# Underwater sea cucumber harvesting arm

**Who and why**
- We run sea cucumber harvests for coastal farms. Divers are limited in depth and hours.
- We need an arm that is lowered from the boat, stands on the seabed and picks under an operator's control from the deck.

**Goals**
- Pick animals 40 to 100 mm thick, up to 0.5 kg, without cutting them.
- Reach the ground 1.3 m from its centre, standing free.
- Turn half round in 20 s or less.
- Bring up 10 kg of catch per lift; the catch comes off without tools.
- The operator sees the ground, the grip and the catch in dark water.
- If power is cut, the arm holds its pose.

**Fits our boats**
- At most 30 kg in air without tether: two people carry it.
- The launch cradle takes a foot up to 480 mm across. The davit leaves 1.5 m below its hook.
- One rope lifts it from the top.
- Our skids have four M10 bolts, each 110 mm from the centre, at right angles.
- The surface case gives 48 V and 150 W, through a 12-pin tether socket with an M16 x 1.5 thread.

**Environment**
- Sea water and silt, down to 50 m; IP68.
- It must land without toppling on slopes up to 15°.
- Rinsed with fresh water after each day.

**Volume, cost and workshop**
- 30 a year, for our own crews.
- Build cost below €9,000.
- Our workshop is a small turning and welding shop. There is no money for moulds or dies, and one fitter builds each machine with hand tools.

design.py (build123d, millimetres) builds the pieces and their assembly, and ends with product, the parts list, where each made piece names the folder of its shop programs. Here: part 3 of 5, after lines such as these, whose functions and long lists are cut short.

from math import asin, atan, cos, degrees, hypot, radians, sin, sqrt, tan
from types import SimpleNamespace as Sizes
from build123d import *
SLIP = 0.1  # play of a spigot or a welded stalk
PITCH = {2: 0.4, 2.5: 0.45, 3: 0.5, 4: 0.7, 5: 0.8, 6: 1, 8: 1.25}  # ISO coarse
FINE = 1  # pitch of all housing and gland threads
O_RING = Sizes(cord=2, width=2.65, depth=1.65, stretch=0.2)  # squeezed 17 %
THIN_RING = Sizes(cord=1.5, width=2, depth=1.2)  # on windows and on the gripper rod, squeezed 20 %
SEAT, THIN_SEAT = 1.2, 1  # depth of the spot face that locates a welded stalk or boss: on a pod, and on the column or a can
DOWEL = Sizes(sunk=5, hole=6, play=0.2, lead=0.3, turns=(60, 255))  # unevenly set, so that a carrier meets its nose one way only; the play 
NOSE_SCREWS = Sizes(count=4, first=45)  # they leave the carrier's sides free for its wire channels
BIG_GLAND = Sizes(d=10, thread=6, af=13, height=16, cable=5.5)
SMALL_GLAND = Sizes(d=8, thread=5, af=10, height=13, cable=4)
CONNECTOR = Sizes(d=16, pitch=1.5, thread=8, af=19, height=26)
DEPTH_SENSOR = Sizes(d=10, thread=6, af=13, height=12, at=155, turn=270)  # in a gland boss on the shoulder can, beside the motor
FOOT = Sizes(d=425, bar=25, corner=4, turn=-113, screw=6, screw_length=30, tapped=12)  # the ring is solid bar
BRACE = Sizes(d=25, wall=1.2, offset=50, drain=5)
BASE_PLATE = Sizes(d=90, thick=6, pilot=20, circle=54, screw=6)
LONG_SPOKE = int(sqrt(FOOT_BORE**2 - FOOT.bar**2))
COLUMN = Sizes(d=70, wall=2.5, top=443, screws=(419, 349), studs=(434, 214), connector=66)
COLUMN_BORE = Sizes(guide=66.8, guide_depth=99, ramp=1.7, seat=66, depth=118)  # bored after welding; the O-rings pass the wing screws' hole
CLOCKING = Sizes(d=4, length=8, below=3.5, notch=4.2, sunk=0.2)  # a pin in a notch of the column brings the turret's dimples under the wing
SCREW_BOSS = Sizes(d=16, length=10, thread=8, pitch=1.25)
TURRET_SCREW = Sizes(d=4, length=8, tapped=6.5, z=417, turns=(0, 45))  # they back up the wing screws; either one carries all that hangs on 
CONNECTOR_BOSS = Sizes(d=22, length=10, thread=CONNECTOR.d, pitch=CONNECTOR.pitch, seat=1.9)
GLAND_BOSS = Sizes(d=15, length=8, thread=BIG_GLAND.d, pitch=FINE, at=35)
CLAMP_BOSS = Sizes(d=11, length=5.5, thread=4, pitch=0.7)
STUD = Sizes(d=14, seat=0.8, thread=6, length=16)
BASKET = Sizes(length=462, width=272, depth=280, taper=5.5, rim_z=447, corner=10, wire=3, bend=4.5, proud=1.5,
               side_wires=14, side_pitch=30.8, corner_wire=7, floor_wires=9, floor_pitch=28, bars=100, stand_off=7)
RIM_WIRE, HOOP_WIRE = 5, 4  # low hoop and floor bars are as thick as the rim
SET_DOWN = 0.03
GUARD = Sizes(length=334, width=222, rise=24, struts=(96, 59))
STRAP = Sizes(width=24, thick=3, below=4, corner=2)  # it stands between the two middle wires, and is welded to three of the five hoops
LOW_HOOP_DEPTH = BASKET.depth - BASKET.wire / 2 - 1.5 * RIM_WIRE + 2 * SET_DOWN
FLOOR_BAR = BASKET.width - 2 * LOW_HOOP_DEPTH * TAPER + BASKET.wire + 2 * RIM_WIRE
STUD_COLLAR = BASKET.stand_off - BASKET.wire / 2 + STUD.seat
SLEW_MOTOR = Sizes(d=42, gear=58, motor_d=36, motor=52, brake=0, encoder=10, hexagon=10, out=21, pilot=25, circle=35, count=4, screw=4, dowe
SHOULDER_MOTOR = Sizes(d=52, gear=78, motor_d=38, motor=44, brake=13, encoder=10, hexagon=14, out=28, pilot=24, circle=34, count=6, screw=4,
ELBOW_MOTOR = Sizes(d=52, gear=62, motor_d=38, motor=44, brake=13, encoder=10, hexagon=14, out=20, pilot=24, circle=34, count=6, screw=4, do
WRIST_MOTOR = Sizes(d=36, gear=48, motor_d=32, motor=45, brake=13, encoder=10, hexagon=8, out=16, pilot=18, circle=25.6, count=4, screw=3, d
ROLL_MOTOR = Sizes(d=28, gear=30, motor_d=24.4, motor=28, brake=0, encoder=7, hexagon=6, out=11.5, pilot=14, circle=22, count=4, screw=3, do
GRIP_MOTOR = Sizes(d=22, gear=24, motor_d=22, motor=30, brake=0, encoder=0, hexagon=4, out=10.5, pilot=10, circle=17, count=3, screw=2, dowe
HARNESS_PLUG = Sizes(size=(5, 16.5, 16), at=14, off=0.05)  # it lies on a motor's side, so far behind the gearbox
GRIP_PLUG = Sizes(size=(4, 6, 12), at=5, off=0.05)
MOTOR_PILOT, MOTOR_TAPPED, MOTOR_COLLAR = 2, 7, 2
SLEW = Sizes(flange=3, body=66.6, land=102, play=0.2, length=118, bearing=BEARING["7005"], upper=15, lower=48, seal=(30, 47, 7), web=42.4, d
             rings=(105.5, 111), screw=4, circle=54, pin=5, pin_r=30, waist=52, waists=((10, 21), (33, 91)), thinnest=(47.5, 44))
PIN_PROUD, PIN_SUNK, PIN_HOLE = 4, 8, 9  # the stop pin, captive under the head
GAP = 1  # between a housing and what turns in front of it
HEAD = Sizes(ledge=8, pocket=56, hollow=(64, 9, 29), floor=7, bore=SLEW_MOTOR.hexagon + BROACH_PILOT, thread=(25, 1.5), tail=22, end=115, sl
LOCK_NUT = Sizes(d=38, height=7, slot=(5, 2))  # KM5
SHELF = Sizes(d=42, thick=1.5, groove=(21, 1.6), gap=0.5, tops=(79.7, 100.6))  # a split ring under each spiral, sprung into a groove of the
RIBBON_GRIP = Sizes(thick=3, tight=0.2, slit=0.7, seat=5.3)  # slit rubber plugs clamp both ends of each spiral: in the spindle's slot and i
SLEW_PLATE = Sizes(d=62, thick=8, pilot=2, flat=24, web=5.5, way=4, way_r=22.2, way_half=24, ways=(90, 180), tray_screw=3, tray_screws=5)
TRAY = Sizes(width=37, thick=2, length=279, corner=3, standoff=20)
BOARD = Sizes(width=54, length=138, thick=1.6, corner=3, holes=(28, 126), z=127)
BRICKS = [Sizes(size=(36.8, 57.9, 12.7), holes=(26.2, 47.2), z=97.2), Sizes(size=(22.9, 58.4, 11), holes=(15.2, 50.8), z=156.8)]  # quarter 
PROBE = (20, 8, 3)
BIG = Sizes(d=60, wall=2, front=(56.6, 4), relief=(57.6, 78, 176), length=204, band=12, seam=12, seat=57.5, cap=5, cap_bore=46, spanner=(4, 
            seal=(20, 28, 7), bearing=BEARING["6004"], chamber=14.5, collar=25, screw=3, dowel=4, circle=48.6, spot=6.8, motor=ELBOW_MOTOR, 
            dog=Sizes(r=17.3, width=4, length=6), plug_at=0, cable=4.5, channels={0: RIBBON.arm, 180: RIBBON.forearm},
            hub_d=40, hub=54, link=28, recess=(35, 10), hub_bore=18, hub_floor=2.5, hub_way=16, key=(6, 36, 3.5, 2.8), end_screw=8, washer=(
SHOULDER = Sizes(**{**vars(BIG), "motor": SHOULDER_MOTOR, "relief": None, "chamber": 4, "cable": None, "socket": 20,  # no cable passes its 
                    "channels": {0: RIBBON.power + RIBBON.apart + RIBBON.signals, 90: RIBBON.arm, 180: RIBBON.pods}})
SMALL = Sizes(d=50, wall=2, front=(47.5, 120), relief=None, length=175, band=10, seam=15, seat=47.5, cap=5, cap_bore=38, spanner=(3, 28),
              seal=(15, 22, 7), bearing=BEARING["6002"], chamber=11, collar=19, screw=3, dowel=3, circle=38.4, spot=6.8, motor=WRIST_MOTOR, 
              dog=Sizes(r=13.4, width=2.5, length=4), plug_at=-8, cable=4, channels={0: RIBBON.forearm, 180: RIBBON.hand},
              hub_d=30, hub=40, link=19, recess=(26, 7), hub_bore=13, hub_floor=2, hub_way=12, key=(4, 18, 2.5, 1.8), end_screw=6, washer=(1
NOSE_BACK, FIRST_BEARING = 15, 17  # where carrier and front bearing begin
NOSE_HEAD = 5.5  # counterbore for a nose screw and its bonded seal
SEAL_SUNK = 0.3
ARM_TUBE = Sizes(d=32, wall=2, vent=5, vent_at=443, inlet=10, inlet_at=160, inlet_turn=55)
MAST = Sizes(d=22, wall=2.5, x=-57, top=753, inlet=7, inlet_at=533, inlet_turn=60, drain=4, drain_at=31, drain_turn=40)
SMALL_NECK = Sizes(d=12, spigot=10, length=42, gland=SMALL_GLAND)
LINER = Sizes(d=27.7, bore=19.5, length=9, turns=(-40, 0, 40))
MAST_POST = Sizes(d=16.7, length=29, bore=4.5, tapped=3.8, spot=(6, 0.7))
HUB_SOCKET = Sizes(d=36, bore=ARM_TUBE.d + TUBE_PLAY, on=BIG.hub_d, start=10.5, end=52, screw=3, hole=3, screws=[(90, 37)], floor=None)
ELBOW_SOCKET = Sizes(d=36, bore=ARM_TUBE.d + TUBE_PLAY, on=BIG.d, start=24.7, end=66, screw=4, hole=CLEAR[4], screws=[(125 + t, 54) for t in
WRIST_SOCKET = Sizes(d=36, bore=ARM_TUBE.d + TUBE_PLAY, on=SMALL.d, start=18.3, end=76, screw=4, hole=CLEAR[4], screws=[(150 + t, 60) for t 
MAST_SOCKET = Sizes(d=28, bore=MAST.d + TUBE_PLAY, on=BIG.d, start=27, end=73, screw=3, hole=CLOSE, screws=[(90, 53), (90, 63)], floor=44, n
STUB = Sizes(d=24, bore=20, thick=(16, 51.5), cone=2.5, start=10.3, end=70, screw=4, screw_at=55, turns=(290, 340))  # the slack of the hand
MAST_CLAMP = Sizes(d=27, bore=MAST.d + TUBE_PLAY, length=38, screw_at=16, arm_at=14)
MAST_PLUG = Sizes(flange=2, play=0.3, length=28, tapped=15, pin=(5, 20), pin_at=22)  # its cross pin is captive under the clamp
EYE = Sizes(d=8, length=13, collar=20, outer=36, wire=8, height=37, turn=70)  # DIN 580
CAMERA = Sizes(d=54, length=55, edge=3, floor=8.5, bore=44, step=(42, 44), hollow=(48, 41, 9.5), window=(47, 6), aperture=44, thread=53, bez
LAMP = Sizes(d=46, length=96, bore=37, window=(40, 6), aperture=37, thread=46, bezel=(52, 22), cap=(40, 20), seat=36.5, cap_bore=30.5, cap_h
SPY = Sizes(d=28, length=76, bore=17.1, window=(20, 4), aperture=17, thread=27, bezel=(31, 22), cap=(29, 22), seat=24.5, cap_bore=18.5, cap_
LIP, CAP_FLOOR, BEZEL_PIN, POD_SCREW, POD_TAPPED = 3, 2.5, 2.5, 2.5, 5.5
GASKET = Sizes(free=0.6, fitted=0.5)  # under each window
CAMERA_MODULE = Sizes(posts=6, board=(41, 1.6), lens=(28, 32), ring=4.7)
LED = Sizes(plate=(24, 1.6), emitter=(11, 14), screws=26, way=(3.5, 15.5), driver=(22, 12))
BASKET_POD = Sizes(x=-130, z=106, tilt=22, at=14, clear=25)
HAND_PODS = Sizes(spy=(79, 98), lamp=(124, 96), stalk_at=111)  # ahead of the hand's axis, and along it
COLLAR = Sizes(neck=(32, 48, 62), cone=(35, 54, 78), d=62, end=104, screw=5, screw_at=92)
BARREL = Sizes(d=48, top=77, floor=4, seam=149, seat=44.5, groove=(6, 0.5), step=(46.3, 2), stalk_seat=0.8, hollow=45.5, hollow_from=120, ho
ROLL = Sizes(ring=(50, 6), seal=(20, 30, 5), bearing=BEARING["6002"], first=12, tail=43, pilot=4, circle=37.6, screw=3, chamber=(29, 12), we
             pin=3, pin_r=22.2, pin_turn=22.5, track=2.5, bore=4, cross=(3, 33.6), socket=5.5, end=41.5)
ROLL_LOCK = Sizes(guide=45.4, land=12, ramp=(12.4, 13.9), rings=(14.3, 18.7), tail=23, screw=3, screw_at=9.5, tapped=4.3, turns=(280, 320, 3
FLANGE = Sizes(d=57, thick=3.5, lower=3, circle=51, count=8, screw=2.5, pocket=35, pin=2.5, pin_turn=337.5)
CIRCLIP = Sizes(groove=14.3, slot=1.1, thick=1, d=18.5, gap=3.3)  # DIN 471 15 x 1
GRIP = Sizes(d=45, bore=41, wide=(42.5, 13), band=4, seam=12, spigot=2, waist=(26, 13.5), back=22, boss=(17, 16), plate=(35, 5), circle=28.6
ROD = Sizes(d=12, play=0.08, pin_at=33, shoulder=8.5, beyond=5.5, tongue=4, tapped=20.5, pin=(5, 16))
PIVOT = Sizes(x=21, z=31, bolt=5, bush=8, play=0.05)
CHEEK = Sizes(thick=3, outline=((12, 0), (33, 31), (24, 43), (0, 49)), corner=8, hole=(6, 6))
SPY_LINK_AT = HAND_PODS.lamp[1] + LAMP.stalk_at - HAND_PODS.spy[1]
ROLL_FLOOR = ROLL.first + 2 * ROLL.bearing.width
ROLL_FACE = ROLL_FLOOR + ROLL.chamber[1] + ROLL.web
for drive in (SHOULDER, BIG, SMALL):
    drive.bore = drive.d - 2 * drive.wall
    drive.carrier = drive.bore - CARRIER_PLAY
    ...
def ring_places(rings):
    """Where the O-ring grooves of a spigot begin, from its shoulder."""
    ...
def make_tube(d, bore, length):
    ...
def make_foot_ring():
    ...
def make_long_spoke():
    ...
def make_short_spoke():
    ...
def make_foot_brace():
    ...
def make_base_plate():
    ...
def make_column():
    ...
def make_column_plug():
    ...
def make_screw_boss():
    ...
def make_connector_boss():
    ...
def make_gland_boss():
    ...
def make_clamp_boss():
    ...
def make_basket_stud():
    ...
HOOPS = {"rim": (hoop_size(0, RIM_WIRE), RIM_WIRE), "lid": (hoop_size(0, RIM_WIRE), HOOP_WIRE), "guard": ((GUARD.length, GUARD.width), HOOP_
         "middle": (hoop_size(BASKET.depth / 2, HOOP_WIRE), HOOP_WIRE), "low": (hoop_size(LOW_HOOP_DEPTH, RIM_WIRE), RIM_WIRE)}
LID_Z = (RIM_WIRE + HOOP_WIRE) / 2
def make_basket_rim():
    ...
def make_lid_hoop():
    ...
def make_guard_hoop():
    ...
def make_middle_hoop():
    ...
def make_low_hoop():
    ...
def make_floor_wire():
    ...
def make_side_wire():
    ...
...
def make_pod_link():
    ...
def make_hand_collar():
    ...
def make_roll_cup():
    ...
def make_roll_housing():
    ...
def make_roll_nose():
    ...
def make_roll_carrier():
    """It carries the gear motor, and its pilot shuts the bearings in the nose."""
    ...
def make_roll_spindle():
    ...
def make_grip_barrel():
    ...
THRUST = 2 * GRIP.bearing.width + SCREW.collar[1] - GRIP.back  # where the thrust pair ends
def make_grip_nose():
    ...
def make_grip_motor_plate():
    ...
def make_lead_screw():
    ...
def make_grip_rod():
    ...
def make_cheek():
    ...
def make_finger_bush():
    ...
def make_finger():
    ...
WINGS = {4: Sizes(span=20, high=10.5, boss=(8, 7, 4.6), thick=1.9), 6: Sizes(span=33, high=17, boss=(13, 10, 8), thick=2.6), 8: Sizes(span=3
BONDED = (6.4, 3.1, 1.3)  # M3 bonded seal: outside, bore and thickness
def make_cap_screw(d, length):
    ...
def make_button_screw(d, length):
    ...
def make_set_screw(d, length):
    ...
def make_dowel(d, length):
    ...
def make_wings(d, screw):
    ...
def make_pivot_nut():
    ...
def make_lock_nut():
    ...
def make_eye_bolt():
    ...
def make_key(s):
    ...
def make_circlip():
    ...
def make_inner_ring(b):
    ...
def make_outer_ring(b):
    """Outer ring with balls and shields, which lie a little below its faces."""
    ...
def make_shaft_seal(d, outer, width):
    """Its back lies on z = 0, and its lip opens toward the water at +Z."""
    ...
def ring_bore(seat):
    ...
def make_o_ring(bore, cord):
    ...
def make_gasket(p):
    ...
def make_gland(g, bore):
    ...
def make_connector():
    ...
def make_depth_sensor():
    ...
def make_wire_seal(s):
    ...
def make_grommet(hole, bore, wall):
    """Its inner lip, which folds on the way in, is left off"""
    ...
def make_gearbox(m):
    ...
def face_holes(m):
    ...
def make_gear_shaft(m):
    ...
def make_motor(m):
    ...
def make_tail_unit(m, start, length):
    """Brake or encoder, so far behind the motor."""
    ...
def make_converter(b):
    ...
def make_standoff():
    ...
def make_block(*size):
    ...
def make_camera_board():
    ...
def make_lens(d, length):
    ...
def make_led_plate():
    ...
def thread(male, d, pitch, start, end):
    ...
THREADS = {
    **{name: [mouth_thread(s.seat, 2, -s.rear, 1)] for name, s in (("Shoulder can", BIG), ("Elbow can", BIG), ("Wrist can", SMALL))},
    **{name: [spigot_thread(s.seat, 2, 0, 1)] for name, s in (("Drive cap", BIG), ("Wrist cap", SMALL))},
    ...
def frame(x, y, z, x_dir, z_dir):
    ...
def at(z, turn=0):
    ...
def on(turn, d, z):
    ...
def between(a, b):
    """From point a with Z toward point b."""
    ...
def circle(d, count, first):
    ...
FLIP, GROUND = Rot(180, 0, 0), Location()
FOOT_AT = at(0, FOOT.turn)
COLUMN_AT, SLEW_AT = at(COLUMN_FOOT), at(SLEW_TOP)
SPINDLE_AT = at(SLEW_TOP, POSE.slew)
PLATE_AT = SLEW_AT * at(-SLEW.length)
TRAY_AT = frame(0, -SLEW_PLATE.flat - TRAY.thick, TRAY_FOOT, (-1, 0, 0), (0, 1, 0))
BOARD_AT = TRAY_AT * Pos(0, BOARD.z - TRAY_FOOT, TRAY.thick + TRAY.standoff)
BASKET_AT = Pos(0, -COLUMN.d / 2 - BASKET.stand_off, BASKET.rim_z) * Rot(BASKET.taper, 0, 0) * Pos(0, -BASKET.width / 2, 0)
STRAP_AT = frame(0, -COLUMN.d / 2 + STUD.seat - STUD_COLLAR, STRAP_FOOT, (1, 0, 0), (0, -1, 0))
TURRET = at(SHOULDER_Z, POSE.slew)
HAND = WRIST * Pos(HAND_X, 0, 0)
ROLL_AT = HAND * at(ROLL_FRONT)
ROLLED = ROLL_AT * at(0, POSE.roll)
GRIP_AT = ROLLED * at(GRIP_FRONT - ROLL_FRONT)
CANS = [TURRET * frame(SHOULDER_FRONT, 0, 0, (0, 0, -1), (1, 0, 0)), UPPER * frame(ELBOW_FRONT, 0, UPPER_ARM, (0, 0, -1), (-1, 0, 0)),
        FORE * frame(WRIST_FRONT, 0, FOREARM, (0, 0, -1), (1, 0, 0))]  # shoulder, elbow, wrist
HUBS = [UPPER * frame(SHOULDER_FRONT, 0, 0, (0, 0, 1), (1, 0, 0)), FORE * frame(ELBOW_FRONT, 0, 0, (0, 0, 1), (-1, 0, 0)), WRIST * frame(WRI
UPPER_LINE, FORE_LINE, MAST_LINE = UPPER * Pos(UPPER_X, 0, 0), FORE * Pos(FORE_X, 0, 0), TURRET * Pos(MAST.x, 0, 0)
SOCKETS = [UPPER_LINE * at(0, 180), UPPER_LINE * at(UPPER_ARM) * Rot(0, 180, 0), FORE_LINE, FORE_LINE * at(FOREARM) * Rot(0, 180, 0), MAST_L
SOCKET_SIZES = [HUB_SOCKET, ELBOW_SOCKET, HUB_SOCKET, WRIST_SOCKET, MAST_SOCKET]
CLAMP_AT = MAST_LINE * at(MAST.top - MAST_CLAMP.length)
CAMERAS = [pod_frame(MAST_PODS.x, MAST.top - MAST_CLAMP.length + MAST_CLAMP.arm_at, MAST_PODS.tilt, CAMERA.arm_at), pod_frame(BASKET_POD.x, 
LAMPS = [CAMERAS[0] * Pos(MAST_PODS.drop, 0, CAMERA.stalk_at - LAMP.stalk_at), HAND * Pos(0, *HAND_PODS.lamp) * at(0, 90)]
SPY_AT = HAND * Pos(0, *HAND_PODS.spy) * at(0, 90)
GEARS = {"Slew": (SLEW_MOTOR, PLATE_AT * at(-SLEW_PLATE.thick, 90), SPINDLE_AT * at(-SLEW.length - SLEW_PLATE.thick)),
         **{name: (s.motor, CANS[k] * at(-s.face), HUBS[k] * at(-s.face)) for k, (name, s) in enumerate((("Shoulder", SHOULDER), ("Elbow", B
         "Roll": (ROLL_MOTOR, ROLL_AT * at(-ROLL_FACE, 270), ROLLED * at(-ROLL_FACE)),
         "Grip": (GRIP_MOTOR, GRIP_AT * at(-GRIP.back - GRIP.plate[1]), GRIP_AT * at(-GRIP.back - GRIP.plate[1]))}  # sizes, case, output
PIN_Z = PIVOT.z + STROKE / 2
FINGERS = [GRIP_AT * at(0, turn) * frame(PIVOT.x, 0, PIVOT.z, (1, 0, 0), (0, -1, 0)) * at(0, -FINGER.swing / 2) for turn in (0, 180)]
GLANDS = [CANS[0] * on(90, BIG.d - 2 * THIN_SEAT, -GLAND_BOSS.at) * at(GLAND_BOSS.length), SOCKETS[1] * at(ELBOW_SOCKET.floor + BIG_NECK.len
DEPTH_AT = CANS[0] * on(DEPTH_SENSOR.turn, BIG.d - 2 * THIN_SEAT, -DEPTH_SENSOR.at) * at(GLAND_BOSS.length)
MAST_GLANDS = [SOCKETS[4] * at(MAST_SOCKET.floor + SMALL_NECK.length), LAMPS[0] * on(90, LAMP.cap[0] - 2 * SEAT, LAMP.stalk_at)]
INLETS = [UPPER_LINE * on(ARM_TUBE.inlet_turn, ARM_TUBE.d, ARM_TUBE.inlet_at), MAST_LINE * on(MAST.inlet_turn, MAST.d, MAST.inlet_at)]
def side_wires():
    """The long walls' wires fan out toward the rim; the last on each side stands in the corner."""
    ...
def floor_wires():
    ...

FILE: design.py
def struts(long):
    (a, b), (x, y) = HOOPS["lid"][0], GUARD.struts
    ends = [((s * a, t * 2 * y), (s * GUARD.length, t * 2 * y)) if long else ((t * 2 * x, s * b), (t * 2 * x, s * GUARD.width)) for s in (-1, 1) for t in (-1, 1)]
    return [between((p[0] / 2, p[1] / 2, LID_Z), (q[0] / 2, q[1] / 2, GUARD.rise)) * at(HOOP_WIRE / 2) for p, q in ends]


def rings(place, count, way=1):
    return [place * at(way * (s + O_RING.width / 2)) for s in ring_places(count)]


def seals(place, size):
    return [place * at(-SEAL_SUNK - k * size[2]) for k in (2, 1)]


def bearings(place, s):
    return [place * at(-FIRST_BEARING - s.bearing.width), place * at(-s.floor)]


def window_seat(p):
    return at(p.length - p.window[1] - GASKET.fitted)


def gear_screws(name, web):
    m, case, _ = GEARS[name]
    return [case * Pos(p) * at(web) for p in face_holes(m)]


def dowels(place, points):
    return [place * Pos(p) * at(-DOWEL.sunk) for p in points]


def nose_screws(s):
    return circle(s.circle, NOSE_SCREWS.count, NOSE_SCREWS.first)


def liner_at(socket, s):
    turn, z = s.screws[1]
    return socket * at(z - LINER.length / 2, turn)


def harness_plug(joint, turn, p=HARNESS_PLUG):
    """Middle of the plug's rear end, beside a drive's motor."""
    m, case, _ = GEARS[joint]
    return case * at(-m.gear - p.at - p.size[2], turn) * Pos((m.motor_d + p.size[0]) / 2 + p.off, 0, 0)


if __name__ == "__main__":
    SLEW_BEARINGS = [at(-SLEW.upper - SLEW.bearing.width), at(-SLEW.lower - SLEW.bearing.width)]
    ROLL_BEARINGS = [at(-ROLL.first - ROLL.bearing.width), at(-ROLL_FLOOR)]
    GRIP_BEARINGS = [at(-GRIP.back), at(THRUST - GRIP.bearing.width)]
    SPOKE_Z, WING_LENGTH, CLAMP_SCREW = FOOT.bar / 2, 16, 8
    LARGE = ((SHOULDER, CANS[0], HUBS[0]), (BIG, CANS[1], HUBS[1]))
    JUNCTIONS = [("Shoulder", 90), ("Shoulder", 180), ("Elbow", 180), ("Wrist", 180), ("Roll", 90), ("Roll", 270)]  # power, signals; elbow; wrist; roll drive, hand pods

    def each(piece, places):
        return [place * piece for place in places]

    assembly = Compound(children=[
        FOOT_AT * make_foot_ring(),  # Foot ring-1
        FOOT_AT * frame(0, -LONG_SPOKE / 2, SPOKE_Z, (0, 0, 1), (0, 1, 0)) * make_long_spoke(),  # Long spoke-1
        *each(make_short_spoke(), [FOOT_AT * frame(s * SPOKE_Z, 0, SPOKE_Z, (0, 0, 1), (s, 0, 0)) for s in (1, -1)]),  # Short spoke
        *each(make_foot_brace(), [FOOT_AT * frame(BRACE.offset, s * SPOKE_Z, SPOKE_Z, (1, 0, 0), (0, s, 0)) for s in (1, -1)]),  # Foot brace
        FOOT_AT * at(FOOT.bar) * make_base_plate(),  # Base plate-1
        *each(make_set_screw(FOOT.screw, FOOT.screw_length), [FOOT_AT * p * at(FOOT.screw_length + 0.5) for p in circle(FOOT.d - FOOT.bar, 4, 0)]),  # Levelling screw
        *each(make_cap_screw(BASE_PLATE.screw, 16), [FOOT_AT * p * at(FOOT.bar) * FLIP for p in circle(BASE_PLATE.circle, 4, 45)]),  # Column screw
        FOOT_AT * at(FOOT.bar + BASE_PLATE.thick) * make_column_plug(),  # Column plug-1
        COLUMN_AT * make_column(),  # Column-1
        *each(make_screw_boss(), [on(180, COLUMN.d - 2 * THIN_SEAT, z) for z in COLUMN.screws]),  # Screw boss
        *each(make_wings(SCREW_BOSS.thread, WING_LENGTH), [on(180, SLEW.body - 2 * SLEW.dimple, z) * at(WING_LENGTH, turn) for z, turn in zip(COLUMN.screws, (0, 70))]),  # Wing screw
        *each(make_button_screw(TURRET_SCREW.d, TURRET_SCREW.length), [on(turn, COLUMN.d, TURRET_SCREW.z) for turn in TURRET_SCREW.turns]),  # Turret screw
        on(90, COLUMN.d - 2 * CONNECTOR_BOSS.seat, COLUMN.connector) * make_connector_boss(),  # Connector boss-1
        on(90, COLUMN.d - 2 * CONNECTOR_BOSS.seat, COLUMN.connector) * at(CONNECTOR_BOSS.length) * make_connector(),  # Tether connector-1
        *each(make_basket_stud(), [on(270, COLUMN.d - 2 * STUD.seat, z) * at(STUD_COLLAR) for z in COLUMN.studs]),  # Basket stud
        *each(make_wings(STUD.thread, 0), [on(270, COLUMN.d - 2 * STUD.seat, z) * at(STUD_COLLAR + STRAP.thick, turn) for z, turn in zip(COLUMN.studs, (75, 110))]),  # Wing nut
        STRAP_AT * make_basket_strap(),  # Basket strap-1
        BASKET_AT * make_basket_rim(),  # Basket rim-1
        BASKET_AT * at(LID_Z) * make_lid_hoop(),  # Lid hoop-1
        BASKET_AT * at(GUARD.rise) * make_guard_hoop(),  # Guard hoop-1
        BASKET_AT * at(-BASKET.depth / 2, 180) * make_middle_hoop(),  # Middle hoop-1
        BASKET_AT * at(-LOW_HOOP_DEPTH) * make_low_hoop(),  # Low hoop-1
        *each(make_side_wire(), [BASKET_AT * p for p in side_wires()]),  # Side wire
        *each(make_floor_wire(), [BASKET_AT * p for p in floor_wires()]),  # Floor wire
        *each(make_floor_bar(), [BASKET_AT * frame(s * BASKET.bars, -FLOOR_BAR / 2, SET_DOWN - LOW_HOOP_DEPTH - RIM_WIRE, (1, 0, 0), (0, 1, 0)) for s in (-1, 1)]),  # Floor bar
        *each(make_long_strut(), [BASKET_AT * p for p in struts(True)]),  # Long strut
        *each(make_short_strut(), [BASKET_AT * p for p in struts(False)]),  # Short strut
        SLEW_AT * make_slew_carrier(),  # Slew carrier-1

        *each(make_o_ring(ring_bore(COLUMN_BORE.seat), O_RING.cord), [SLEW_AT * at(-s - O_RING.width / 2) for s in SLEW.rings]),  # Column O-ring
        *each(make_shaft_seal(*SLEW.seal), [SLEW_AT * at(k * SLEW.seal[2] - SLEW.upper) for k in (0, 1)]),  # Slew seal
        *each(make_outer_ring(SLEW.bearing), [SLEW_AT * p for p in SLEW_BEARINGS]),  # Slew bearing outer
        *each(make_inner_ring(SLEW.bearing), [SPINDLE_AT * p for p in SLEW_BEARINGS]),  # Slew bearing inner
        SLEW_AT * Pos(SLEW.pin_r, 0, -PIN_SUNK) * make_dowel(SLEW.pin, PIN_SUNK + PIN_PROUD),  # Slew stop pin-1
        SLEW_AT * on(90, COLUMN.d - 2 * CLOCKING.sunk, -SLEW.flange - CLOCKING.below) * FLIP * make_dowel(CLOCKING.d, CLOCKING.length),  # Clocking pin-1
        SPINDLE_AT * make_slew_spindle(),  # Slew spindle-1
        SPINDLE_AT * SLEW_BEARINGS[1] * FLIP * make_lock_nut(),  # Lock nut-1
        SPINDLE_AT * on(90, 2 * RIBBON_GRIP.seat, -HEAD.slot_z) * make_spindle_ribbon_grip(),  # Spindle ribbon grip-1
        *each(make_ribbon_shelf(), [SPINDLE_AT * at(-z - SHELF.groove[1]) for z in SHELF.tops]),  # Ribbon shelf
        PLATE_AT * make_slew_motor_plate(),  # Slew motor plate-1
        *each(make_plate_ribbon_grip(), [PLATE_AT * at(-SLEW_PLATE.thick / 2 - RIBBON_GRIP.thick / 2, turn) for turn in SLEW_PLATE.ways]),  # Plate ribbon grip
        *each(make_cap_screw(SLEW.screw, 16), [PLATE_AT * p * at(-SLEW_PLATE.thick) * FLIP for p in circle(SLEW.circle, 4, 45)]),  # Slew plate screw
        GEARS["Slew"][1] * make_gearbox(SLEW_MOTOR),  # Slew gearbox-1
        GEARS["Slew"][1] * make_motor(SLEW_MOTOR),  # Slew motor-1
        GEARS["Slew"][1] * make_tail_unit(SLEW_MOTOR, 0, SLEW_MOTOR.encoder),  # Slew encoder-1
        GEARS["Slew"][2] * make_gear_shaft(SLEW_MOTOR),  # Slew gear shaft-1
        *each(make_cap_screw(SLEW_MOTOR.screw, 12), gear_screws("Slew", SLEW_PLATE.web)),  # Slew gear screw
        TRAY_AT * make_tray(),  # Tray-1
        *each(make_button_screw(3, 8), [TRAY_AT * Pos(*p) * FLIP for p in TRAY_HOLES.top + TRAY_HOLES.board + TRAY_HOLES.bricks]),  # Tray screw
        *each(make_standoff(), [TRAY_AT * Pos(*p, TRAY.thick) for p in TRAY_HOLES.board]),  # Standoff
        TRAY_AT * Pos(0, BRICKS[0].z - TRAY_FOOT, TRAY.thick) * make_converter(BRICKS[0]),  # Motor converter-1
        TRAY_AT * Pos(0, BRICKS[1].z - TRAY_FOOT, TRAY.thick) * make_converter(BRICKS[1]),  # Lamp converter-1
        TRAY_AT * Pos(0, PROBE[1] / 2 + 1, TRAY.thick) * make_block(*PROBE),  # Leak probe-1
        BOARD_AT * make_control_board(),  # Control board-1
        *each(make_cap_screw(3, 8), [TRAY_AT * Pos(*p, TRAY.thick + TRAY.standoff + BOARD.thick) for p in TRAY_HOLES.board]),  # Board screw
        CANS[0] * make_shoulder_can(),  # Shoulder can-1
        CANS[1] * make_elbow_can(),  # Elbow can-1
        *each(make_drive_nose(), CANS[:2]),  # Drive nose
        *each(make_drive_cap(), [can * at(-BIG.rear) for can in CANS[:2]]),  # Drive cap
        *each(make_o_ring(ring_bore(BIG.seat), O_RING.cord), [p for can in CANS[:2] for p in rings(can * at(-BIG.rear), 2)]),  # Drive O-ring
        CANS[0] * make_shoulder_carrier(),  # Shoulder carrier-1
        CANS[1] * make_drive_carrier(),  # Drive carrier-1
        *each(make_dowel(BIG.dowel, 2 * DOWEL.sunk), [p for s, can, _ in LARGE for p in dowels(can, nose_dowels(s))]),  # Drive nose dowel
        *each(make_dowel(ELBOW_MOTOR.dowels[0], 2 * DOWEL.sunk), [p for s, can, _ in LARGE for p in dowels(can, gear_dowels(s.motor, -s.face))]),  # Drive gear dowel
        *each(make_cap_screw(BIG.screw, 16), [can * p * at(BONDED[2] - NOSE_HEAD) for can in CANS[:2] for p in nose_screws(BIG)]),  # Drive nose screw
        *each(make_tube(*BONDED), [can * p * at(-NOSE_HEAD) for can in CANS[:2] for p in nose_screws(BIG)]),  # Drive screw seal
        *each(make_shaft_seal(*BIG.seal), [p for can in CANS[:2] for p in seals(can, BIG.seal)]),  # Drive seal
        *each(make_outer_ring(BIG.bearing), [p for s, can, _ in LARGE for p in bearings(can, s)]),  # Drive bearing outer
        *each(make_inner_ring(BIG.bearing), [p for s, _, hub in LARGE for p in bearings(hub, s)]),  # Drive bearing inner
        HUBS[0] * make_shoulder_shaft(),  # Shoulder shaft-1
        HUBS[1] * make_drive_shaft(),  # Drive shaft-1
        *each(make_key(BIG), [hub * on(180, BIG.hub_bore - 2 * BIG.key[2], BIG.key_at) for hub in HUBS[:2]]),  # Drive key
        HUBS[1] * at(BIG.plug_at) * make_wire_seal(BIG),  # Drive wire seal-1
        *each(make_tube(BIG.washer[0], BIG.end_screw + 0.4, BIG.washer[1]), [hub * at(BIG.hub_end) for hub in HUBS[:2]]),  # Drive washer
        *each(make_button_screw(BIG.end_screw, 16), [hub * at(BIG.hub_end + BIG.washer[1]) for hub in HUBS[:2]]),  # Drive end screw
        *each(make_cap_screw(ELBOW_MOTOR.screw, 10), [p for name in ("Shoulder", "Elbow") for p in gear_screws(name, BIG.web - ELBOW_MOTOR.screw - 0.5)]),  # Drive gear screw
        GEARS["Shoulder"][1] * make_gearbox(SHOULDER_MOTOR),  # Shoulder gearbox-1
        GEARS["Shoulder"][1] * make_motor(SHOULDER_MOTOR),  # Shoulder motor-1
        GEARS["Shoulder"][1] * make_tail_unit(SHOULDER_MOTOR, 0, SHOULDER_MOTOR.brake),  # Shoulder brake-1
        GEARS["Shoulder"][1] * make_tail_unit(SHOULDER_MOTOR, SHOULDER_MOTOR.brake, SHOULDER_MOTOR.encoder),  # Shoulder encoder-1
        GEARS["Shoulder"][2] * make_gear_shaft(SHOULDER_MOTOR),  # Shoulder gear shaft-1
        GEARS["Elbow"][1] * make_gearbox(ELBOW_MOTOR),  # Elbow gearbox-1
        GEARS["Elbow"][1] * make_motor(ELBOW_MOTOR),  # Elbow motor-1
        GEARS["Elbow"][1] * make_tail_unit(ELBOW_MOTOR, 0, ELBOW_MOTOR.brake),  # Elbow brake-1
        GEARS["Elbow"][1] * make_tail_unit(ELBOW_MOTOR, ELBOW_MOTOR.brake, ELBOW_MOTOR.encoder),  # Elbow encoder-1
        GEARS["Elbow"][2] * make_gear_shaft(ELBOW_MOTOR),  # Elbow gear shaft-1
        HUBS[0] * make_shoulder_hub(),  # Shoulder hub-1
        HUBS[1] * make_elbow_hub(),  # Elbow hub-1
        *each(make_hub_socket(), SOCKETS[0:3:2]),  # Hub socket
        SOCKETS[1] * make_elbow_socket(),  # Elbow socket-1
        SOCKETS[3] * make_wrist_socket(),  # Wrist socket-1
        SOCKETS[4] * make_mast_socket(),  # Mast socket-1
        SOCKETS[1] * at(ELBOW_SOCKET.floor) * make_arm_gland_neck(),  # Arm gland neck-1
        SOCKETS[3] * at(WRIST_SOCKET.floor) * make_gland_neck(),  # Gland neck-1
        SOCKETS[4] * at(MAST_SOCKET.floor) * make_mast_neck(),  # Mast neck-1
        *each(make_tube_liner(), [liner_at(SOCKETS[k], SOCKET_SIZES[k]) for k in (1, 3)]),  # Tube liner
        *each(make_button_screw(HUB_SOCKET.screw, 5), [p * on(turn, HUB_SOCKET.d, z) for p in SOCKETS[0:3:2] for turn, z in HUB_SOCKET.screws]),  # Socket screw
        *each(make_button_screw(ELBOW_SOCKET.screw, 8), [SOCKETS[k] * on(turn, SOCKET_SIZES[k].d, z) for k in (1, 3) for turn, z in SOCKET_SIZES[k].screws]),  # Tube screw
        *each(make_button_screw(MAST_SOCKET.screw, 8), [SOCKETS[4] * on(turn, MAST_SOCKET.d - 2 * MAST_POST.spot[1], z) for turn, z in MAST_SOCKET.screws]),  # Mast screw
        *each(make_block(*HARNESS_PLUG.size), [harness_plug(*where) for where in JUNCTIONS]),  # Harness plug
        harness_plug("Grip", 180, GRIP_PLUG) * make_block(*GRIP_PLUG.size),  # Grip plug-1
        UPPER_LINE * at(BIG.hub_d / 2) * make_upper_arm(),  # Upper arm-1
        FORE_LINE * at(BIG.hub_d / 2) * make_forearm(),  # Forearm-1
        *each(make_gland_boss(), [place * at(-GLAND_BOSS.length) for place in (GLANDS[0], DEPTH_AT)]),  # Gland boss
        DEPTH_AT * make_depth_sensor(),  # Depth sensor-1
        *each(make_gland(BIG_GLAND, BIG_GLAND.cable), GLANDS),  # Arm gland
        *each(make_gland(SMALL_GLAND, SMALL_GLAND.cable), MAST_GLANDS),  # Mast gland
        SOCKETS[3] * at(WRIST_SOCKET.floor + SMALL_NECK.length) * make_gland(SMALL_GLAND, BIG.cable),  # Forearm gland-1
        HAND * at(BARREL.top) * FLIP * make_gland(SMALL_GLAND, SMALL.cable),  # Hand gland-1
        INLETS[0] * make_grommet(ARM_TUBE.inlet, 7, ARM_TUBE.wall),  # Arm grommet-1
        INLETS[1] * make_grommet(MAST.inlet, 5, MAST.wall),  # Mast grommet-1
        CANS[2] * make_wrist_can(),  # Wrist can-1
        CANS[2] * make_wrist_nose(),  # Wrist nose-1
        CANS[2] * at(-SMALL.rear) * make_wrist_cap(),  # Wrist cap-1
        *each(make_o_ring(ring_bore(SMALL.seat), O_RING.cord), rings(CANS[2] * at(-SMALL.rear), 2)),  # Wrist O-ring
        CANS[2] * make_wrist_carrier(),  # Wrist carrier-1
        *each(make_dowel(SMALL.dowel, 2 * DOWEL.sunk), dowels(CANS[2], nose_dowels(SMALL))),  # Wrist nose dowel
        *each(make_dowel(WRIST_MOTOR.dowels[0], 2 * DOWEL.sunk), dowels(CANS[2], gear_dowels(WRIST_MOTOR, -SMALL.face))),  # Wrist gear dowel
        *each(make_cap_screw(SMALL.screw, 16), [CANS[2] * p * at(BONDED[2] - NOSE_HEAD) for p in nose_screws(SMALL)]),  # Wrist nose screw
        *each(make_tube(*BONDED), [CANS[2] * p * at(-NOSE_HEAD) for p in nose_screws(SMALL)]),  # Wrist screw seal
        *each(make_shaft_seal(*SMALL.seal), seals(CANS[2], SMALL.seal)),  # Wrist seal
        *each(make_outer_ring(SMALL.bearing), bearings(CANS[2], SMALL)),  # Wrist bearing outer
        *each(make_inner_ring(SMALL.bearing), bearings(HUBS[2], SMALL)),  # Wrist bearing inner
        HUBS[2] * make_wrist_shaft(),  # Wrist shaft-1
        HUBS[2] * on(180, SMALL.hub_bore - 2 * SMALL.key[2], SMALL.key_at) * make_key(SMALL),  # Wrist key-1
        HUBS[2] * at(SMALL.plug_at) * make_wire_seal(SMALL),  # Wrist wire seal-1
        HUBS[2] * at(SMALL.hub_end) * make_tube(SMALL.washer[0], SMALL.end_screw + 0.4, SMALL.washer[1]),  # Wrist washer-1
        HUBS[2] * at(SMALL.hub_end + SMALL.washer[1]) * make_button_screw(SMALL.end_screw, 12),  # Wrist end screw-1
        *each(make_cap_screw(WRIST_MOTOR.screw, 10), gear_screws("Wrist", SMALL.web - WRIST_MOTOR.screw - 0.5)),  # Wrist gear screw
        GEARS["Wrist"][1] * make_gearbox(WRIST_MOTOR),  # Wrist gearbox-1
        GEARS["Wrist"][1] * make_motor(WRIST_MOTOR),  # Wrist motor-1
        GEARS["Wrist"][1] * make_tail_unit(WRIST_MOTOR, 0, WRIST_MOTOR.brake),  # Wrist brake-1
        GEARS["Wrist"][1] * make_tail_unit(WRIST_MOTOR, WRIST_MOTOR.brake, WRIST_MOTOR.encoder),  # Wrist encoder-1
        GEARS["Wrist"][2] * make_gear_shaft(WRIST_MOTOR),  # Wrist gear shaft-1
        HUBS[2] * make_wrist_hub(),  # Wrist hub-1
        HAND * make_wrist_stub(),  # Wrist stub-1
        HAND * make_hand_collar(),  # Hand collar-1
        *each(make_button_screw(STUB.screw, 8), [HAND * on(turn, COLLAR.neck[0], STUB.screw_at) for turn in STUB.turns]),  # Neck screw
        *each(make_set_screw(COLLAR.screw, 6), [HAND * on(turn, BARREL.d - 2 * BARREL.groove[1], COLLAR.screw_at) * at(6) for turn in range(0, 360, 90)]),  # Collar screw
        HAND * at(BARREL.top) * make_roll_cup(),  # Roll cup-1
        ROLL_AT * make_roll_housing(),  # Roll housing-1
        ROLL_AT * make_roll_nose(),  # Roll nose-1
        *each(make_button_screw(ROLL_LOCK.screw, 5), [ROLL_AT * on(turn, BARREL.d, -ROLL_LOCK.screw_at) for turn in ROLL_LOCK.turns]),  # Roll lock screw
        ROLL_AT * make_roll_carrier(),  # Roll carrier-1
        *each(make_cap_screw(ROLL.screw, 20), [ROLL_AT * p * at(-ROLL_FACE) * FLIP for p in circle(ROLL.circle, 3, 60)]),  # Roll carrier screw
        *each(make_o_ring(ring_bore(BARREL.seat), O_RING.cord), [ROLL_AT * at(-s - O_RING.width / 2) for s in ROLL_LOCK.rings]),  # Roll O-ring
        *each(make_shaft_seal(*ROLL.seal), seals(ROLL_AT, ROLL.seal)),  # Roll seal
        *each(make_outer_ring(ROLL.bearing), [ROLL_AT * p for p in ROLL_BEARINGS]),  # Roll bearing outer
        *each(make_inner_ring(ROLL.bearing), [ROLLED * p for p in ROLL_BEARINGS]),  # Roll bearing inner
        ROLLED * at(-ROLL_FLOOR - CIRCLIP.thick) * make_circlip(),  # Circlip-1
        ROLLED * at(0, ROLL.pin_turn) * Pos(ROLL.pin_r, 0, GAP + FLANGE.thick - 6.3) * make_dowel(ROLL.pin, 6),  # Roll stop pin-1
        ROLLED * at(0, FLANGE.pin_turn) * Pos(FLANGE.circle / 2, 0, GAP + 0.3) * make_dowel(FLANGE.pin, 6),  # Flange dowel-1
        *each(make_cap_screw(ROLL_MOTOR.screw, 8), gear_screws("Roll", ROLL.web - ROLL_MOTOR.screw - 0.5)),  # Roll gear screw
        GEARS["Roll"][1] * make_gearbox(ROLL_MOTOR),  # Roll gearbox-1
        GEARS["Roll"][1] * make_motor(ROLL_MOTOR),  # Roll motor-1
        GEARS["Roll"][1] * make_tail_unit(ROLL_MOTOR, 0, ROLL_MOTOR.encoder),  # Roll encoder-1
        GEARS["Roll"][2] * make_gear_shaft(ROLL_MOTOR),  # Roll gear shaft-1
        ROLLED * make_roll_spindle(),  # Roll spindle-1
        *each(make_o_ring(ring_bore(GRIP.bore), O_RING.cord), rings(ROLLED * at(GAP + FLANGE.thick), 2)),  # Grip O-ring
        ROLLED * at(GAP + FLANGE.thick) * make_grip_barrel(),  # Grip barrel-1
        *each(make_cap_screw(FLANGE.screw, 6), [ROLLED * p * at(GAP + FLANGE.thick + FLANGE.lower) for p in circle(FLANGE.circle, FLANGE.count, 0)]),  # Flange screw
        GRIP_AT * make_grip_nose(),  # Grip nose-1
        *each(make_o_ring(ROD.d - 0.5, THIN_RING.cord), [GRIP_AT * at(z + THIN_RING.width / 2) for z in GRIP.rings]),  # Rod O-ring
        *each(make_outer_ring(GRIP.bearing), [GRIP_AT * p for p in GRIP_BEARINGS]),  # Thrust bearing outer
        *each(make_inner_ring(GRIP.bearing), [GRIP_AT * p for p in GRIP_BEARINGS]),  # Thrust bearing inner
        GRIP_AT * make_lead_screw(),  # Lead screw-1
        GEARS["Grip"][1] * make_grip_motor_plate(),  # Grip motor plate-1
        *each(make_cap_screw(3, 10), [GEARS["Grip"][1] * p * FLIP for p in circle(GRIP.circle, 3, 60)]),  # Grip plate screw
        *each(make_cap_screw(GRIP_MOTOR.screw, 6), gear_screws("Grip", GRIP.plate[1] - GRIP_MOTOR.screw - 0.5)),  # Grip gear screw
        GEARS["Grip"][1] * make_gearbox(GRIP_MOTOR),  # Grip gearbox-1
        GEARS["Grip"][1] * make_motor(GRIP_MOTOR),  # Grip motor-1
        GEARS["Grip"][2] * make_gear_shaft(GRIP_MOTOR),  # Grip gear shaft-1
        GRIP_AT * at(PIN_Z - ROD.pin_at) * make_grip_rod(),  # Grip rod-1
        GRIP_AT * on(90, -ROD.pin[1], PIN_Z) * make_dowel(*ROD.pin),  # Cross pin-1
        *each(make_cheek(), [GRIP_AT * at(0, turn) * frame(0, -GRIP.boss[0] / 2, 0, (1, 0, 0), (0, -1, 0)) for turn in (0, 180)]),  # Cheek
        *each(make_finger(), FINGERS),  # Finger
        *each(make_finger_bush(), [GRIP_AT * Pos(s * PIVOT.x, 0, 0) * on(90, -GRIP.boss[0], PIVOT.z) for s in (1, -1)]),  # Finger bush
        *each(make_cap_screw(PIVOT.bolt, 35), [GRIP_AT * Pos(s * PIVOT.x, 0, 0) * on(270, GRIP.boss[0] + 2 * CHEEK.thick, PIVOT.z) for s in (1, -1)]),  # Pivot bolt
        *each(make_pivot_nut(), [GRIP_AT * Pos(s * PIVOT.x, 0, 0) * on(90, GRIP.boss[0] + 2 * CHEEK.thick, PIVOT.z) for s in (1, -1)]),  # Pivot nut
        MAST_LINE * at(MAST_SOCKET.floor) * make_mast(),  # Mast-1
        MAST_LINE * at(MAST.top) * make_mast_plug(),  # Mast plug-1
        MAST_LINE * on(90, -MAST_PLUG.pin[1], MAST.top - MAST_PLUG.pin_at) * make_dowel(*MAST_PLUG.pin),  # Mast pin-1
        MAST_LINE * at(MAST.top + MAST_PLUG.flange, EYE.turn) * make_eye_bolt(),  # Lifting eye-1
        CLAMP_AT * make_mast_clamp(),  # Mast clamp-1
        CLAMP_AT * on(0, MAST_CLAMP.d - 2 * SEAT, MAST_CLAMP.screw_at) * make_clamp_boss(),  # Clamp boss-1
        CLAMP_AT * on(0, MAST.d, MAST_CLAMP.screw_at) * at(CLAMP_SCREW, 70) * make_wings(CLAMP_BOSS.thread, CLAMP_SCREW),  # Clamp screw-1
        CLAMP_AT * on(180, MAST_CLAMP.d - 2 * SEAT, MAST_CLAMP.arm_at) * make_pod_arm(),  # Pod arm-1
        CAMERAS[0] * make_mast_camera_cup(),  # Mast camera cup-1
        CAMERAS[0] * on(0, CAMERA.d - 2 * SEAT, CAMERA.stalk_at) * make_lamp_stalk(),  # Lamp stalk-1
        CAMERAS[1] * make_basket_camera_cup(),  # Basket camera cup-1
        TURRET * Pos(BASKET_POD.x, 0, BIG.d / 2 - THIN_SEAT) * make_pod_stalk(),  # Pod stalk-1
        *each(make_camera_board(), [pod * at(CAMERA.floor) for pod in CAMERAS]),  # Camera board
        *each(make_lens(*CAMERA_MODULE.lens), [pod * at(CAMERA.floor + CAMERA_MODULE.posts + CAMERA_MODULE.board[1]) for pod in CAMERAS]),  # Camera lens
        *each(make_cap_screw(2.5, 12), [pod * p * at(CAMERA.floor + CAMERA_MODULE.posts + CAMERA_MODULE.board[1]) for pod in CAMERAS for p in circle(CAMERA.screws, 2, 90)]),  # Camera screw
        CAMERAS[0] * at(CAMERA.step[1]) * make_lens_ring(),  # Lens ring-1
        CAMERAS[1] * at(CAMERA.step[1]) * make_tube(CAMERA.bore - 2 * SLIP, CAMERA_MODULE.lens[0] + 0.6, CAMERA_MODULE.ring),  # LED ring-1
        *each(make_gasket(CAMERA), [pod * window_seat(CAMERA) for pod in CAMERAS]),  # Camera gasket
        *each(make_tube(CAMERA.window[0], 0, CAMERA.window[1]), [pod * at(CAMERA.length - CAMERA.window[1]) for pod in CAMERAS]),  # Camera window
        *each(make_o_ring(CAMERA.window[0] - 0.5, THIN_RING.cord), [pod * at(CAMERA.length - THIN_RING.width / 2) for pod in CAMERAS]),  # Camera O-ring
        *each(make_camera_bezel(), [pod * at(CAMERA.length + LIP) for pod in CAMERAS]),  # Camera bezel
        LAMPS[0] * make_mast_lamp_cap(),  # Mast lamp cap-1
        LAMPS[1] * make_hand_lamp_cap(),  # Hand lamp cap-1
        *each(make_o_ring(ring_bore(LAMP.seat), O_RING.cord), [p for pod in LAMPS for p in rings(pod * at(LAMP.cap[1]), 1)]),  # Lamp cap O-ring
        *each(make_lamp_body(), LAMPS),  # Lamp body
        *each(make_tube(LED.driver[0], 0, LED.driver[1]), [pod * at(CAP_FLOOR) for pod in LAMPS]),  # LED driver
        *each(make_led_plate(), [pod * at(LAMP.web[1]) for pod in LAMPS]),  # LED plate
        *each(make_block(*LED.emitter, 1), [pod * at(LAMP.web[1] + LED.plate[1], 90) for pod in LAMPS]),  # LED emitter
        *each(make_cap_screw(2.5, 6), [pod * p * at(LAMP.web[1] + LED.plate[1]) for pod in LAMPS for p in circle(LED.screws, 2, 45)]),  # LED screw
        *each(make_gasket(LAMP), [pod * window_seat(LAMP) for pod in LAMPS]),  # Lamp gasket
        *each(make_tube(LAMP.window[0], 0, LAMP.window[1]), [pod * at(LAMP.length - LAMP.window[1]) for pod in LAMPS]),  # Lamp window
        *each(make_o_ring(LAMP.window[0] - 0.5, THIN_RING.cord), [pod * at(LAMP.length - THIN_RING.width / 2) for pod in LAMPS]),  # Lamp O-ring
        *each(make_lamp_bezel(), [pod * at(LAMP.length + LIP) for pod in LAMPS]),  # Lamp bezel
        HAND * on(90, BARREL.d - 2 * BARREL.stalk_seat, HAND_PODS.stalk_at) * make_hand_stalk(),  # Hand stalk-1
        SPY_AT * make_hand_camera_cap(),  # Hand camera cap-1
        SPY_AT * on(0, SPY.cap[0] - 2 * SEAT, SPY_LINK_AT) * make_pod_link(),  # Pod link-1
        *each(make_o_ring(ring_bore(SPY.seat), O_RING.cord), rings(SPY_AT * at(SPY.cap[1]), 1)),  # Hand camera cap O-ring
        SPY_AT * make_hand_camera_body(),  # Hand camera body-1
        SPY_AT * at(SPY.step[1]) * make_lens(SPY.bore - SLIP, SPY.length - SPY.window[1] - SPY.step[1] - 0.2),  # Hand camera-1
        SPY_AT * window_seat(SPY) * make_gasket(SPY),  # Hand camera gasket-1
        SPY_AT * at(SPY.length - SPY.window[1]) * make_tube(SPY.window[0], 0, SPY.window[1]),  # Hand camera window-1
        SPY_AT * at(SPY.length - THIN_RING.width / 2) * make_o_ring(SPY.window[0] - 0.5, THIN_RING.cord),  # Hand camera O-ring-1
        SPY_AT * at(SPY.length + LIP) * make_hand_camera_bezel(),  # Hand camera bezel-1
    ])

    # ---- Pieces
    STAINLESS, ALUMINIUM = "stainless steel 316", "aluminium 6061-T6"
    STEEL_LOOK, GREY, DARK_GREY = "stainless steel", "#7c7b86 anodised aluminium", "#3a3b41 anodised aluminium"

    def made(material, finish, names):
        return {name: {"folder": name.lower().replace(" ", "_"), "material": material, "finish": finish, **({"threads": THREADS[name]} if name in THREADS else {})} for name in names.split(", ")}

    def unit(name, material, finish, grams, *threads):
        return {"bought": name, "material": material, "finish": finish, "grams": grams, **({"threads": list(threads)} if threads else {})}

    def standard(names, finish=STEEL_LOOK):
        """Standard parts; screws, nuts and pins are A4 stainless."""
        return {name: {"bought": code, "material": STAINLESS, "finish": finish} for name, code in names.items()}

    def gear_motor(joint, name, gearbox, motor, shaft):
        m = GEARS[joint][0]
        parts = {"gearbox": unit(name, "steel", "steel", gearbox, *[thread(False, m.screw, PITCH[m.screw], p, p - Vector(0, 0, MOTOR_TAPPED)) for p in face_holes(m)]),
                 "motor": unit(name, "zinc steel", "grey zinc steel", motor), "gear shaft": unit(name, "alloy steel 42CrMo4", "steel", shaft)}
        if m.brake:
            parts["brake"] = unit(name, "steel", "blackened steel", {38: 70, 32: 45}[m.motor_d])
        if m.encoder:
            parts["encoder"] = unit(name, "PA6", "black plastic", 10)
        return {f"{joint} {part}": entry for part, entry in parts.items()}

    def o_ring(bore, cord):
        return {"bought": f"ORING {bore:g}x{cord:g}", "material": "rubber NBR", "finish": "black rubber"}

    def lip_seal(size, grams):
        return unit("rotary shaft seal {} x {} x {}, pressure type, nbr".format(*size), "rubber NBR", "black rubber", grams)

    def window(p, grams):
        return unit("tempered glass window {} x {}".format(*p.window), "glass", "clear", grams)

    def gland(g, cable, grams):
        return unit(f"cable gland M{g.d} x 1 with an insert for {cable} mm cable, stainless, IP68, with O-ring", STAINLESS, STEEL_LOOK, grams, thread(True, g.d, FINE, -g.thread, 0))

    def converter(b, name, grams):
        return unit(name, "aluminium", "black plastic", grams, *[thread(False, 3, PITCH[3], (s * b.holes[0] / 2, s * b.holes[1] / 2, 0), (s * b.holes[0] / 2, s * b.holes[1] / 2, MOTOR_TAPPED)) for s in (-1, 1)])

    ENCODER = "absolute multi-turn encoder on RS-485"
    pieces = {
        **made(STAINLESS, "#26262a paint", "Foot ring"),
        **made(STAINLESS, STEEL_LOOK, "Long spoke, Short spoke, Foot brace, Base plate, Column plug, Column, Screw boss, Connector boss, Basket stud, Basket strap, Basket rim, Lid hoop, "
               "Guard hoop, Middle hoop, Low hoop, Side wire, Floor wire, Floor bar, Long strut, Short strut, Slew carrier, Slew spindle, Shoulder can, Elbow can, Wrist can, Drive nose, Wrist nose, "
               "Shoulder shaft, Drive shaft, Wrist shaft, Shoulder hub, Elbow hub, Wrist hub, Hub socket, Elbow socket, Wrist socket, Mast socket, Arm gland neck, Gland neck, Mast neck, Tube liner, Gland boss, Wrist stub, Roll cup, Roll housing, "
               "Roll spindle, Grip barrel, Grip nose, Lead screw, Cheek, Finger, Mast plug, Mast clamp, Clamp boss, Pod arm, Mast camera cup, Basket camera cup, Lamp stalk, Pod stalk, "
               "Mast lamp cap, Hand lamp cap, Hand stalk, Hand camera cap, Pod link"),
        **made(ALUMINIUM, GREY, "Upper arm, Forearm, Mast, Hand collar, Roll nose, Lamp body, Hand camera body, Hand camera bezel, Lamp bezel, Shoulder carrier, Drive carrier, Wrist carrier"),
        **made(ALUMINIUM, DARK_GREY, "Camera bezel"),
        **made("acetal (POM)", "#3a3b41 plastic", "Drive cap, Wrist cap"),
        **made(ALUMINIUM, "aluminium", "Slew motor plate, Roll carrier, Grip motor plate, Tray"),
        **made("phosphor bronze", "bronze", "Grip rod, Finger bush"),
        **made("acetal (POM)", "#d9d6bf plastic", "Lens ring"),
        **made("acetal (POM)", "white plastic", "Ribbon shelf"),
        **made("rubber NBR", "black rubber", "Spindle ribbon grip, Plate ribbon grip"),
        **made("FR4", "green", "Control board"),
        **gear_motor("Slew", f"planetary gear motor 42 mm, 24 V 20 W, 1200 to 1, 15 N m, hexagon shaft, {ENCODER}", 400, 210, 20),
        **gear_motor("Shoulder", f"compound planetary gear motor 52 mm, long head, 24 V 25 W, 1800 to 1, 50 N m, hexagon shaft, spring-applied brake, {ENCODER}", 880, 210, 38),
        **gear_motor("Elbow", f"compound planetary gear motor 52 mm, 24 V 25 W, 1200 to 1, 30 N m, hexagon shaft, spring-applied brake, {ENCODER}", 660, 210, 28),
        **gear_motor("Wrist", f"planetary gear motor 36 mm, 24 V 15 W, 900 to 1, 8 N m, hexagon shaft, spring-applied brake, {ENCODER}", 240, 140, 11),
        **gear_motor("Roll", f"planetary gear motor 28 mm, 24 V 5 W, 400 to 1, 3 N m, hexagon shaft, {ENCODER}", 85, 50, 6),
        **gear_motor("Grip", "planetary gear motor 22 mm, 24 V 10 W, 50 to 1, 0.3 N m, hexagon shaft", 45, 55, 2),
        **{f"Slew bearing {ring}": unit("angular contact ball bearing 7005, 25 x 47 x 12", "bearing steel 100Cr6", "steel", grams) for ring, grams in (("inner", 24), ("outer", 52))},
        **{f"{where} bearing {ring}": {"bought": f"BEARING {number}"} for where, number in (("Drive", 6004), ("Wrist", 6002), ("Roll", 6002)) for ring in ("inner", "outer")},
        **{f"Thrust bearing {ring}": unit("angular contact ball bearing 71900, 10 x 22 x 6, 25 degrees", "bearing steel 100Cr6", "steel", grams) for ring, grams in (("inner", 3), ("outer", 6))},
        **standard({"Levelling screw": "ISO4026 M6x30", "Column screw": "ISO4762 M6x16", "Slew plate screw": "ISO4762 M4x16", "Slew gear screw": "ISO4762 M4x12", "Tray screw": "ISO7380 M3x8",
                    "Board screw": "ISO4762 M3x8", "Drive nose screw": "ISO4762 M3x16", "Drive end screw": "ISO7380 M8x16", "Slew stop pin": "ISO2338 5x12", "Drive gear screw": "ISO4762 M4x10",
                    "Socket screw": "ISO7380 M3x5", "Wrist nose screw": "ISO4762 M3x16", "Wrist end screw": "ISO7380 M6x12", "Wrist gear screw": "ISO4762 M3x10",
                    "Neck screw": "ISO7380 M4x8", "Collar screw": "ISO4026 M5x6", "Roll stop pin": "ISO2338 3x6", "Roll gear screw": "ISO4762 M3x8", "Flange screw": "ISO4762 M2.5x6",
                    "Grip plate screw": "ISO4762 M3x10", "Grip gear screw": "ISO4762 M2x6", "Cross pin": "ISO2338 5x16", "Pivot bolt": "ISO4762 M5x35", "Pivot nut": "ISO7040 M5",
                    "Camera screw": "ISO4762 M2.5x12", "LED screw": "ISO4762 M2.5x6", "Tube screw": "ISO7380 M4x8", "Mast screw": "ISO7380 M3x8", "Roll lock screw": "ISO7380 M3x5", "Roll carrier screw": "ISO4762 M3x20",
                    "Clocking pin": "ISO2338 4x8", "Drive nose dowel": "ISO2338 4x10", "Wrist nose dowel": "ISO2338 3x10", "Drive gear dowel": "ISO2338 4x10", "Wrist gear dowel": "ISO2338 3x10", "Flange dowel": "ISO2338 2.5x6",
                    "Mast pin": "ISO2338 5x20", "Turret screw": "ISO7380 M4x8"}),
        **{name: o_ring(ring_bore(seat), O_RING.cord) for name, seat in (("Column O-ring", COLUMN_BORE.seat), ("Drive O-ring", BIG.seat), ("Wrist O-ring", SMALL.seat), ("Roll O-ring", BARREL.seat),
                                                                          ("Grip O-ring", GRIP.bore), ("Lamp cap O-ring", LAMP.seat), ("Hand camera cap O-ring", SPY.seat))},
        **{name: o_ring(d - 0.5, THIN_RING.cord) for name, d in (("Rod O-ring", ROD.d), ("Camera O-ring", CAMERA.window[0]), ("Lamp O-ring", LAMP.window[0]), ("Hand camera O-ring", SPY.window[0]))},
        "Slew seal": lip_seal(SLEW.seal, 15), "Drive seal": lip_seal(BIG.seal, 5), "Wrist seal": lip_seal(SMALL.seal, 3), "Roll seal": lip_seal(ROLL.seal, 4),
        "Camera window": window(CAMERA, 26), "Lamp window": window(LAMP, 19), "Hand camera window": window(SPY, 3),
        **{f"{kind} gasket": unit(f"flat gasket of fabric-reinforced nitrile, {p.window[0]} x {p.bore} x {GASKET.free}", "rubber NBR", "black rubber", 0.2) for kind, p in (("Camera", CAMERA), ("Lamp", LAMP), ("Hand camera", SPY))},
        "Arm gland": gland(BIG_GLAND, BIG_GLAND.cable, 13), "Mast gland": gland(SMALL_GLAND, SMALL_GLAND.cable, 7),
        "Forearm gland": gland(SMALL_GLAND, BIG.cable, 7), "Hand gland": gland(SMALL_GLAND, SMALL.cable, 7),
        "Wing screw": unit("wing screw M8 x 16, DIN 316, stainless A4, with locking patch", STAINLESS, STEEL_LOOK, 26, thread(True, 8, PITCH[8], -WING_LENGTH, 0)),
        "Clamp screw": unit("wing screw M4 x 8, DIN 316, stainless A4, with locking patch", STAINLESS, STEEL_LOOK, 4, thread(True, 4, PITCH[4], -CLAMP_SCREW, 0)),
        "Wing nut": unit("wing nut M6, DIN 315, stainless A4", STAINLESS, STEEL_LOOK, 9, thread(False, 6, PITCH[6], 0, WINGS[6].boss[2])),
        "Lifting eye": unit("eye bolt M8, DIN 580, 140 kg, stainless A4", STAINLESS, STEEL_LOOK, 60, thread(True, EYE.d, PITCH[EYE.d], -EYE.length, 0)),
        "Lock nut": unit("slotted bearing lock nut KM5, M25 x 1.5", "steel", "steel", 25, thread(False, *HEAD.thread, 0, LOCK_NUT.height)),
        "Circlip": unit("retaining ring for a 15 mm shaft, 1 thick, without lugs", "spring steel", "blackened spring steel", 0.7),
        "Drive key": unit("parallel key DIN6885 A 6 x 6 x 36, stainless A4", STAINLESS, STEEL_LOOK, 10),
        "Wrist key": unit("parallel key DIN6885 A 4 x 4 x 18, stainless A4", STAINLESS, STEEL_LOOK, 2.2),
        "Drive washer": unit("large washer ISO7093 M8, 24 x 2, stainless A4", STAINLESS, STEEL_LOOK, 6),
        "Wrist washer": unit("large washer ISO7093 M6, 18 x 1.6, stainless A4", STAINLESS, STEEL_LOOK, 2.8),
        **{f"{kind} screw seal": unit("bonded seal washer M3, 3.1 x 6.4 x 1.3, stainless with nitrile lip", STAINLESS, STEEL_LOOK, 0.2) for kind in ("Drive", "Wrist")},
        **{f"{kind} wire seal": unit(f"polyurethane potting resin, poured round a {s.cable} mm cable", "TPU", "black rubber", 0.2) for kind, s in (("Drive", BIG), ("Wrist", SMALL))},
        "Harness plug": unit("keyed, latching wire-to-wire plug and socket, 2 x 10 ways at 1.5 mm, 2 A", "PA6", "white plastic", 1.7),
        "Grip plug": unit("keyed, latching wire-to-wire plug and socket, 2 ways at 1.5 mm, 2 A", "PA6", "white plastic", 0.3),
        "Arm grommet": unit("rubber push-in grommet for a 10 mm hole", "rubber NBR", "black rubber", 0.4),
        "Mast grommet": unit("rubber push-in grommet for a 7 mm hole", "rubber NBR", "black rubber", 0.2),
        "Tether connector": unit("underwater bulkhead socket, supply inlet 48 V 5 A and signals, 12 pins, M16 x 1.5, with O-ring", STAINLESS, STEEL_LOOK, 55, thread(True, CONNECTOR.d, CONNECTOR.pitch, -CONNECTOR.thread, 0)),
        "Standoff": unit("brass board spacer M3 x 20, tapped through", "brass", "brass", 3.5,
                         thread(False, 3, PITCH[3], 0, TRAY.standoff / 2), thread(False, 3, PITCH[3], TRAY.standoff, TRAY.standoff / 2)),
        "Motor converter": converter(BRICKS[0], "DC-DC converter quarter brick, 36 to 75 V in, 24 V 6.3 A out, isolated, on only while its remote pin is tied to input minus", 65),
        "Lamp converter": converter(BRICKS[1], "DC-DC converter eighth brick, 36 to 75 V in, 12 V 4.2 A out", 35),
        "Leak probe": unit("leak probe, self-adhesive", "PA6", "white plastic", 1),
        "Camera board": unit("colour camera module 700 TVL, 12 V 1 W, with lens", "FR4", "green", 9),
        "Camera lens": unit("colour camera module 700 TVL, 12 V 1 W, with lens", "PC", "black plastic", 24),
        "Hand camera": unit("bullet camera 17 mm, 700 TVL, 12 V 1 W", "PC", "black plastic", 12),
        "LED plate": unit("COB LED module 10 W on a metal-core board", "aluminium", "white paint", 3),
        "LED emitter": unit("COB LED module 10 W on a metal-core board", "PC", "#e6dc3c plastic", 0.3),
        "LED driver": unit("potted LED driver 12 V, 900 mA", "PA6", "black plastic", 8),
        "LED ring": unit("ring of white LEDs 12 V 2 W on a metal-core board, potted, 43.6 x 28.6 x 4.7", "aluminium", "white paint", 8),
        "Depth sensor": unit("underwater bulkhead depth sensor, 0 to 10 bar, 12 V, RS-485, M10 x 1, stainless, with O-ring", STAINLESS, STEEL_LOOK, 20,
                             thread(True, DEPTH_SENSOR.d, FINE, -DEPTH_SENSOR.thread, 0)),
    }

    # ---- Bodies
    def one(names):
        return [f"{name}-1" for name in names.split(", ")]

    def some(name, first, last):
        return [f"{name}-{k}" for k in range(first, last + 1)]

    def motor_case(joint):
        return [f"{joint} {part}-1" for part in ("gearbox", "motor", "brake", "encoder") if f"{joint} {part}" in pieces]
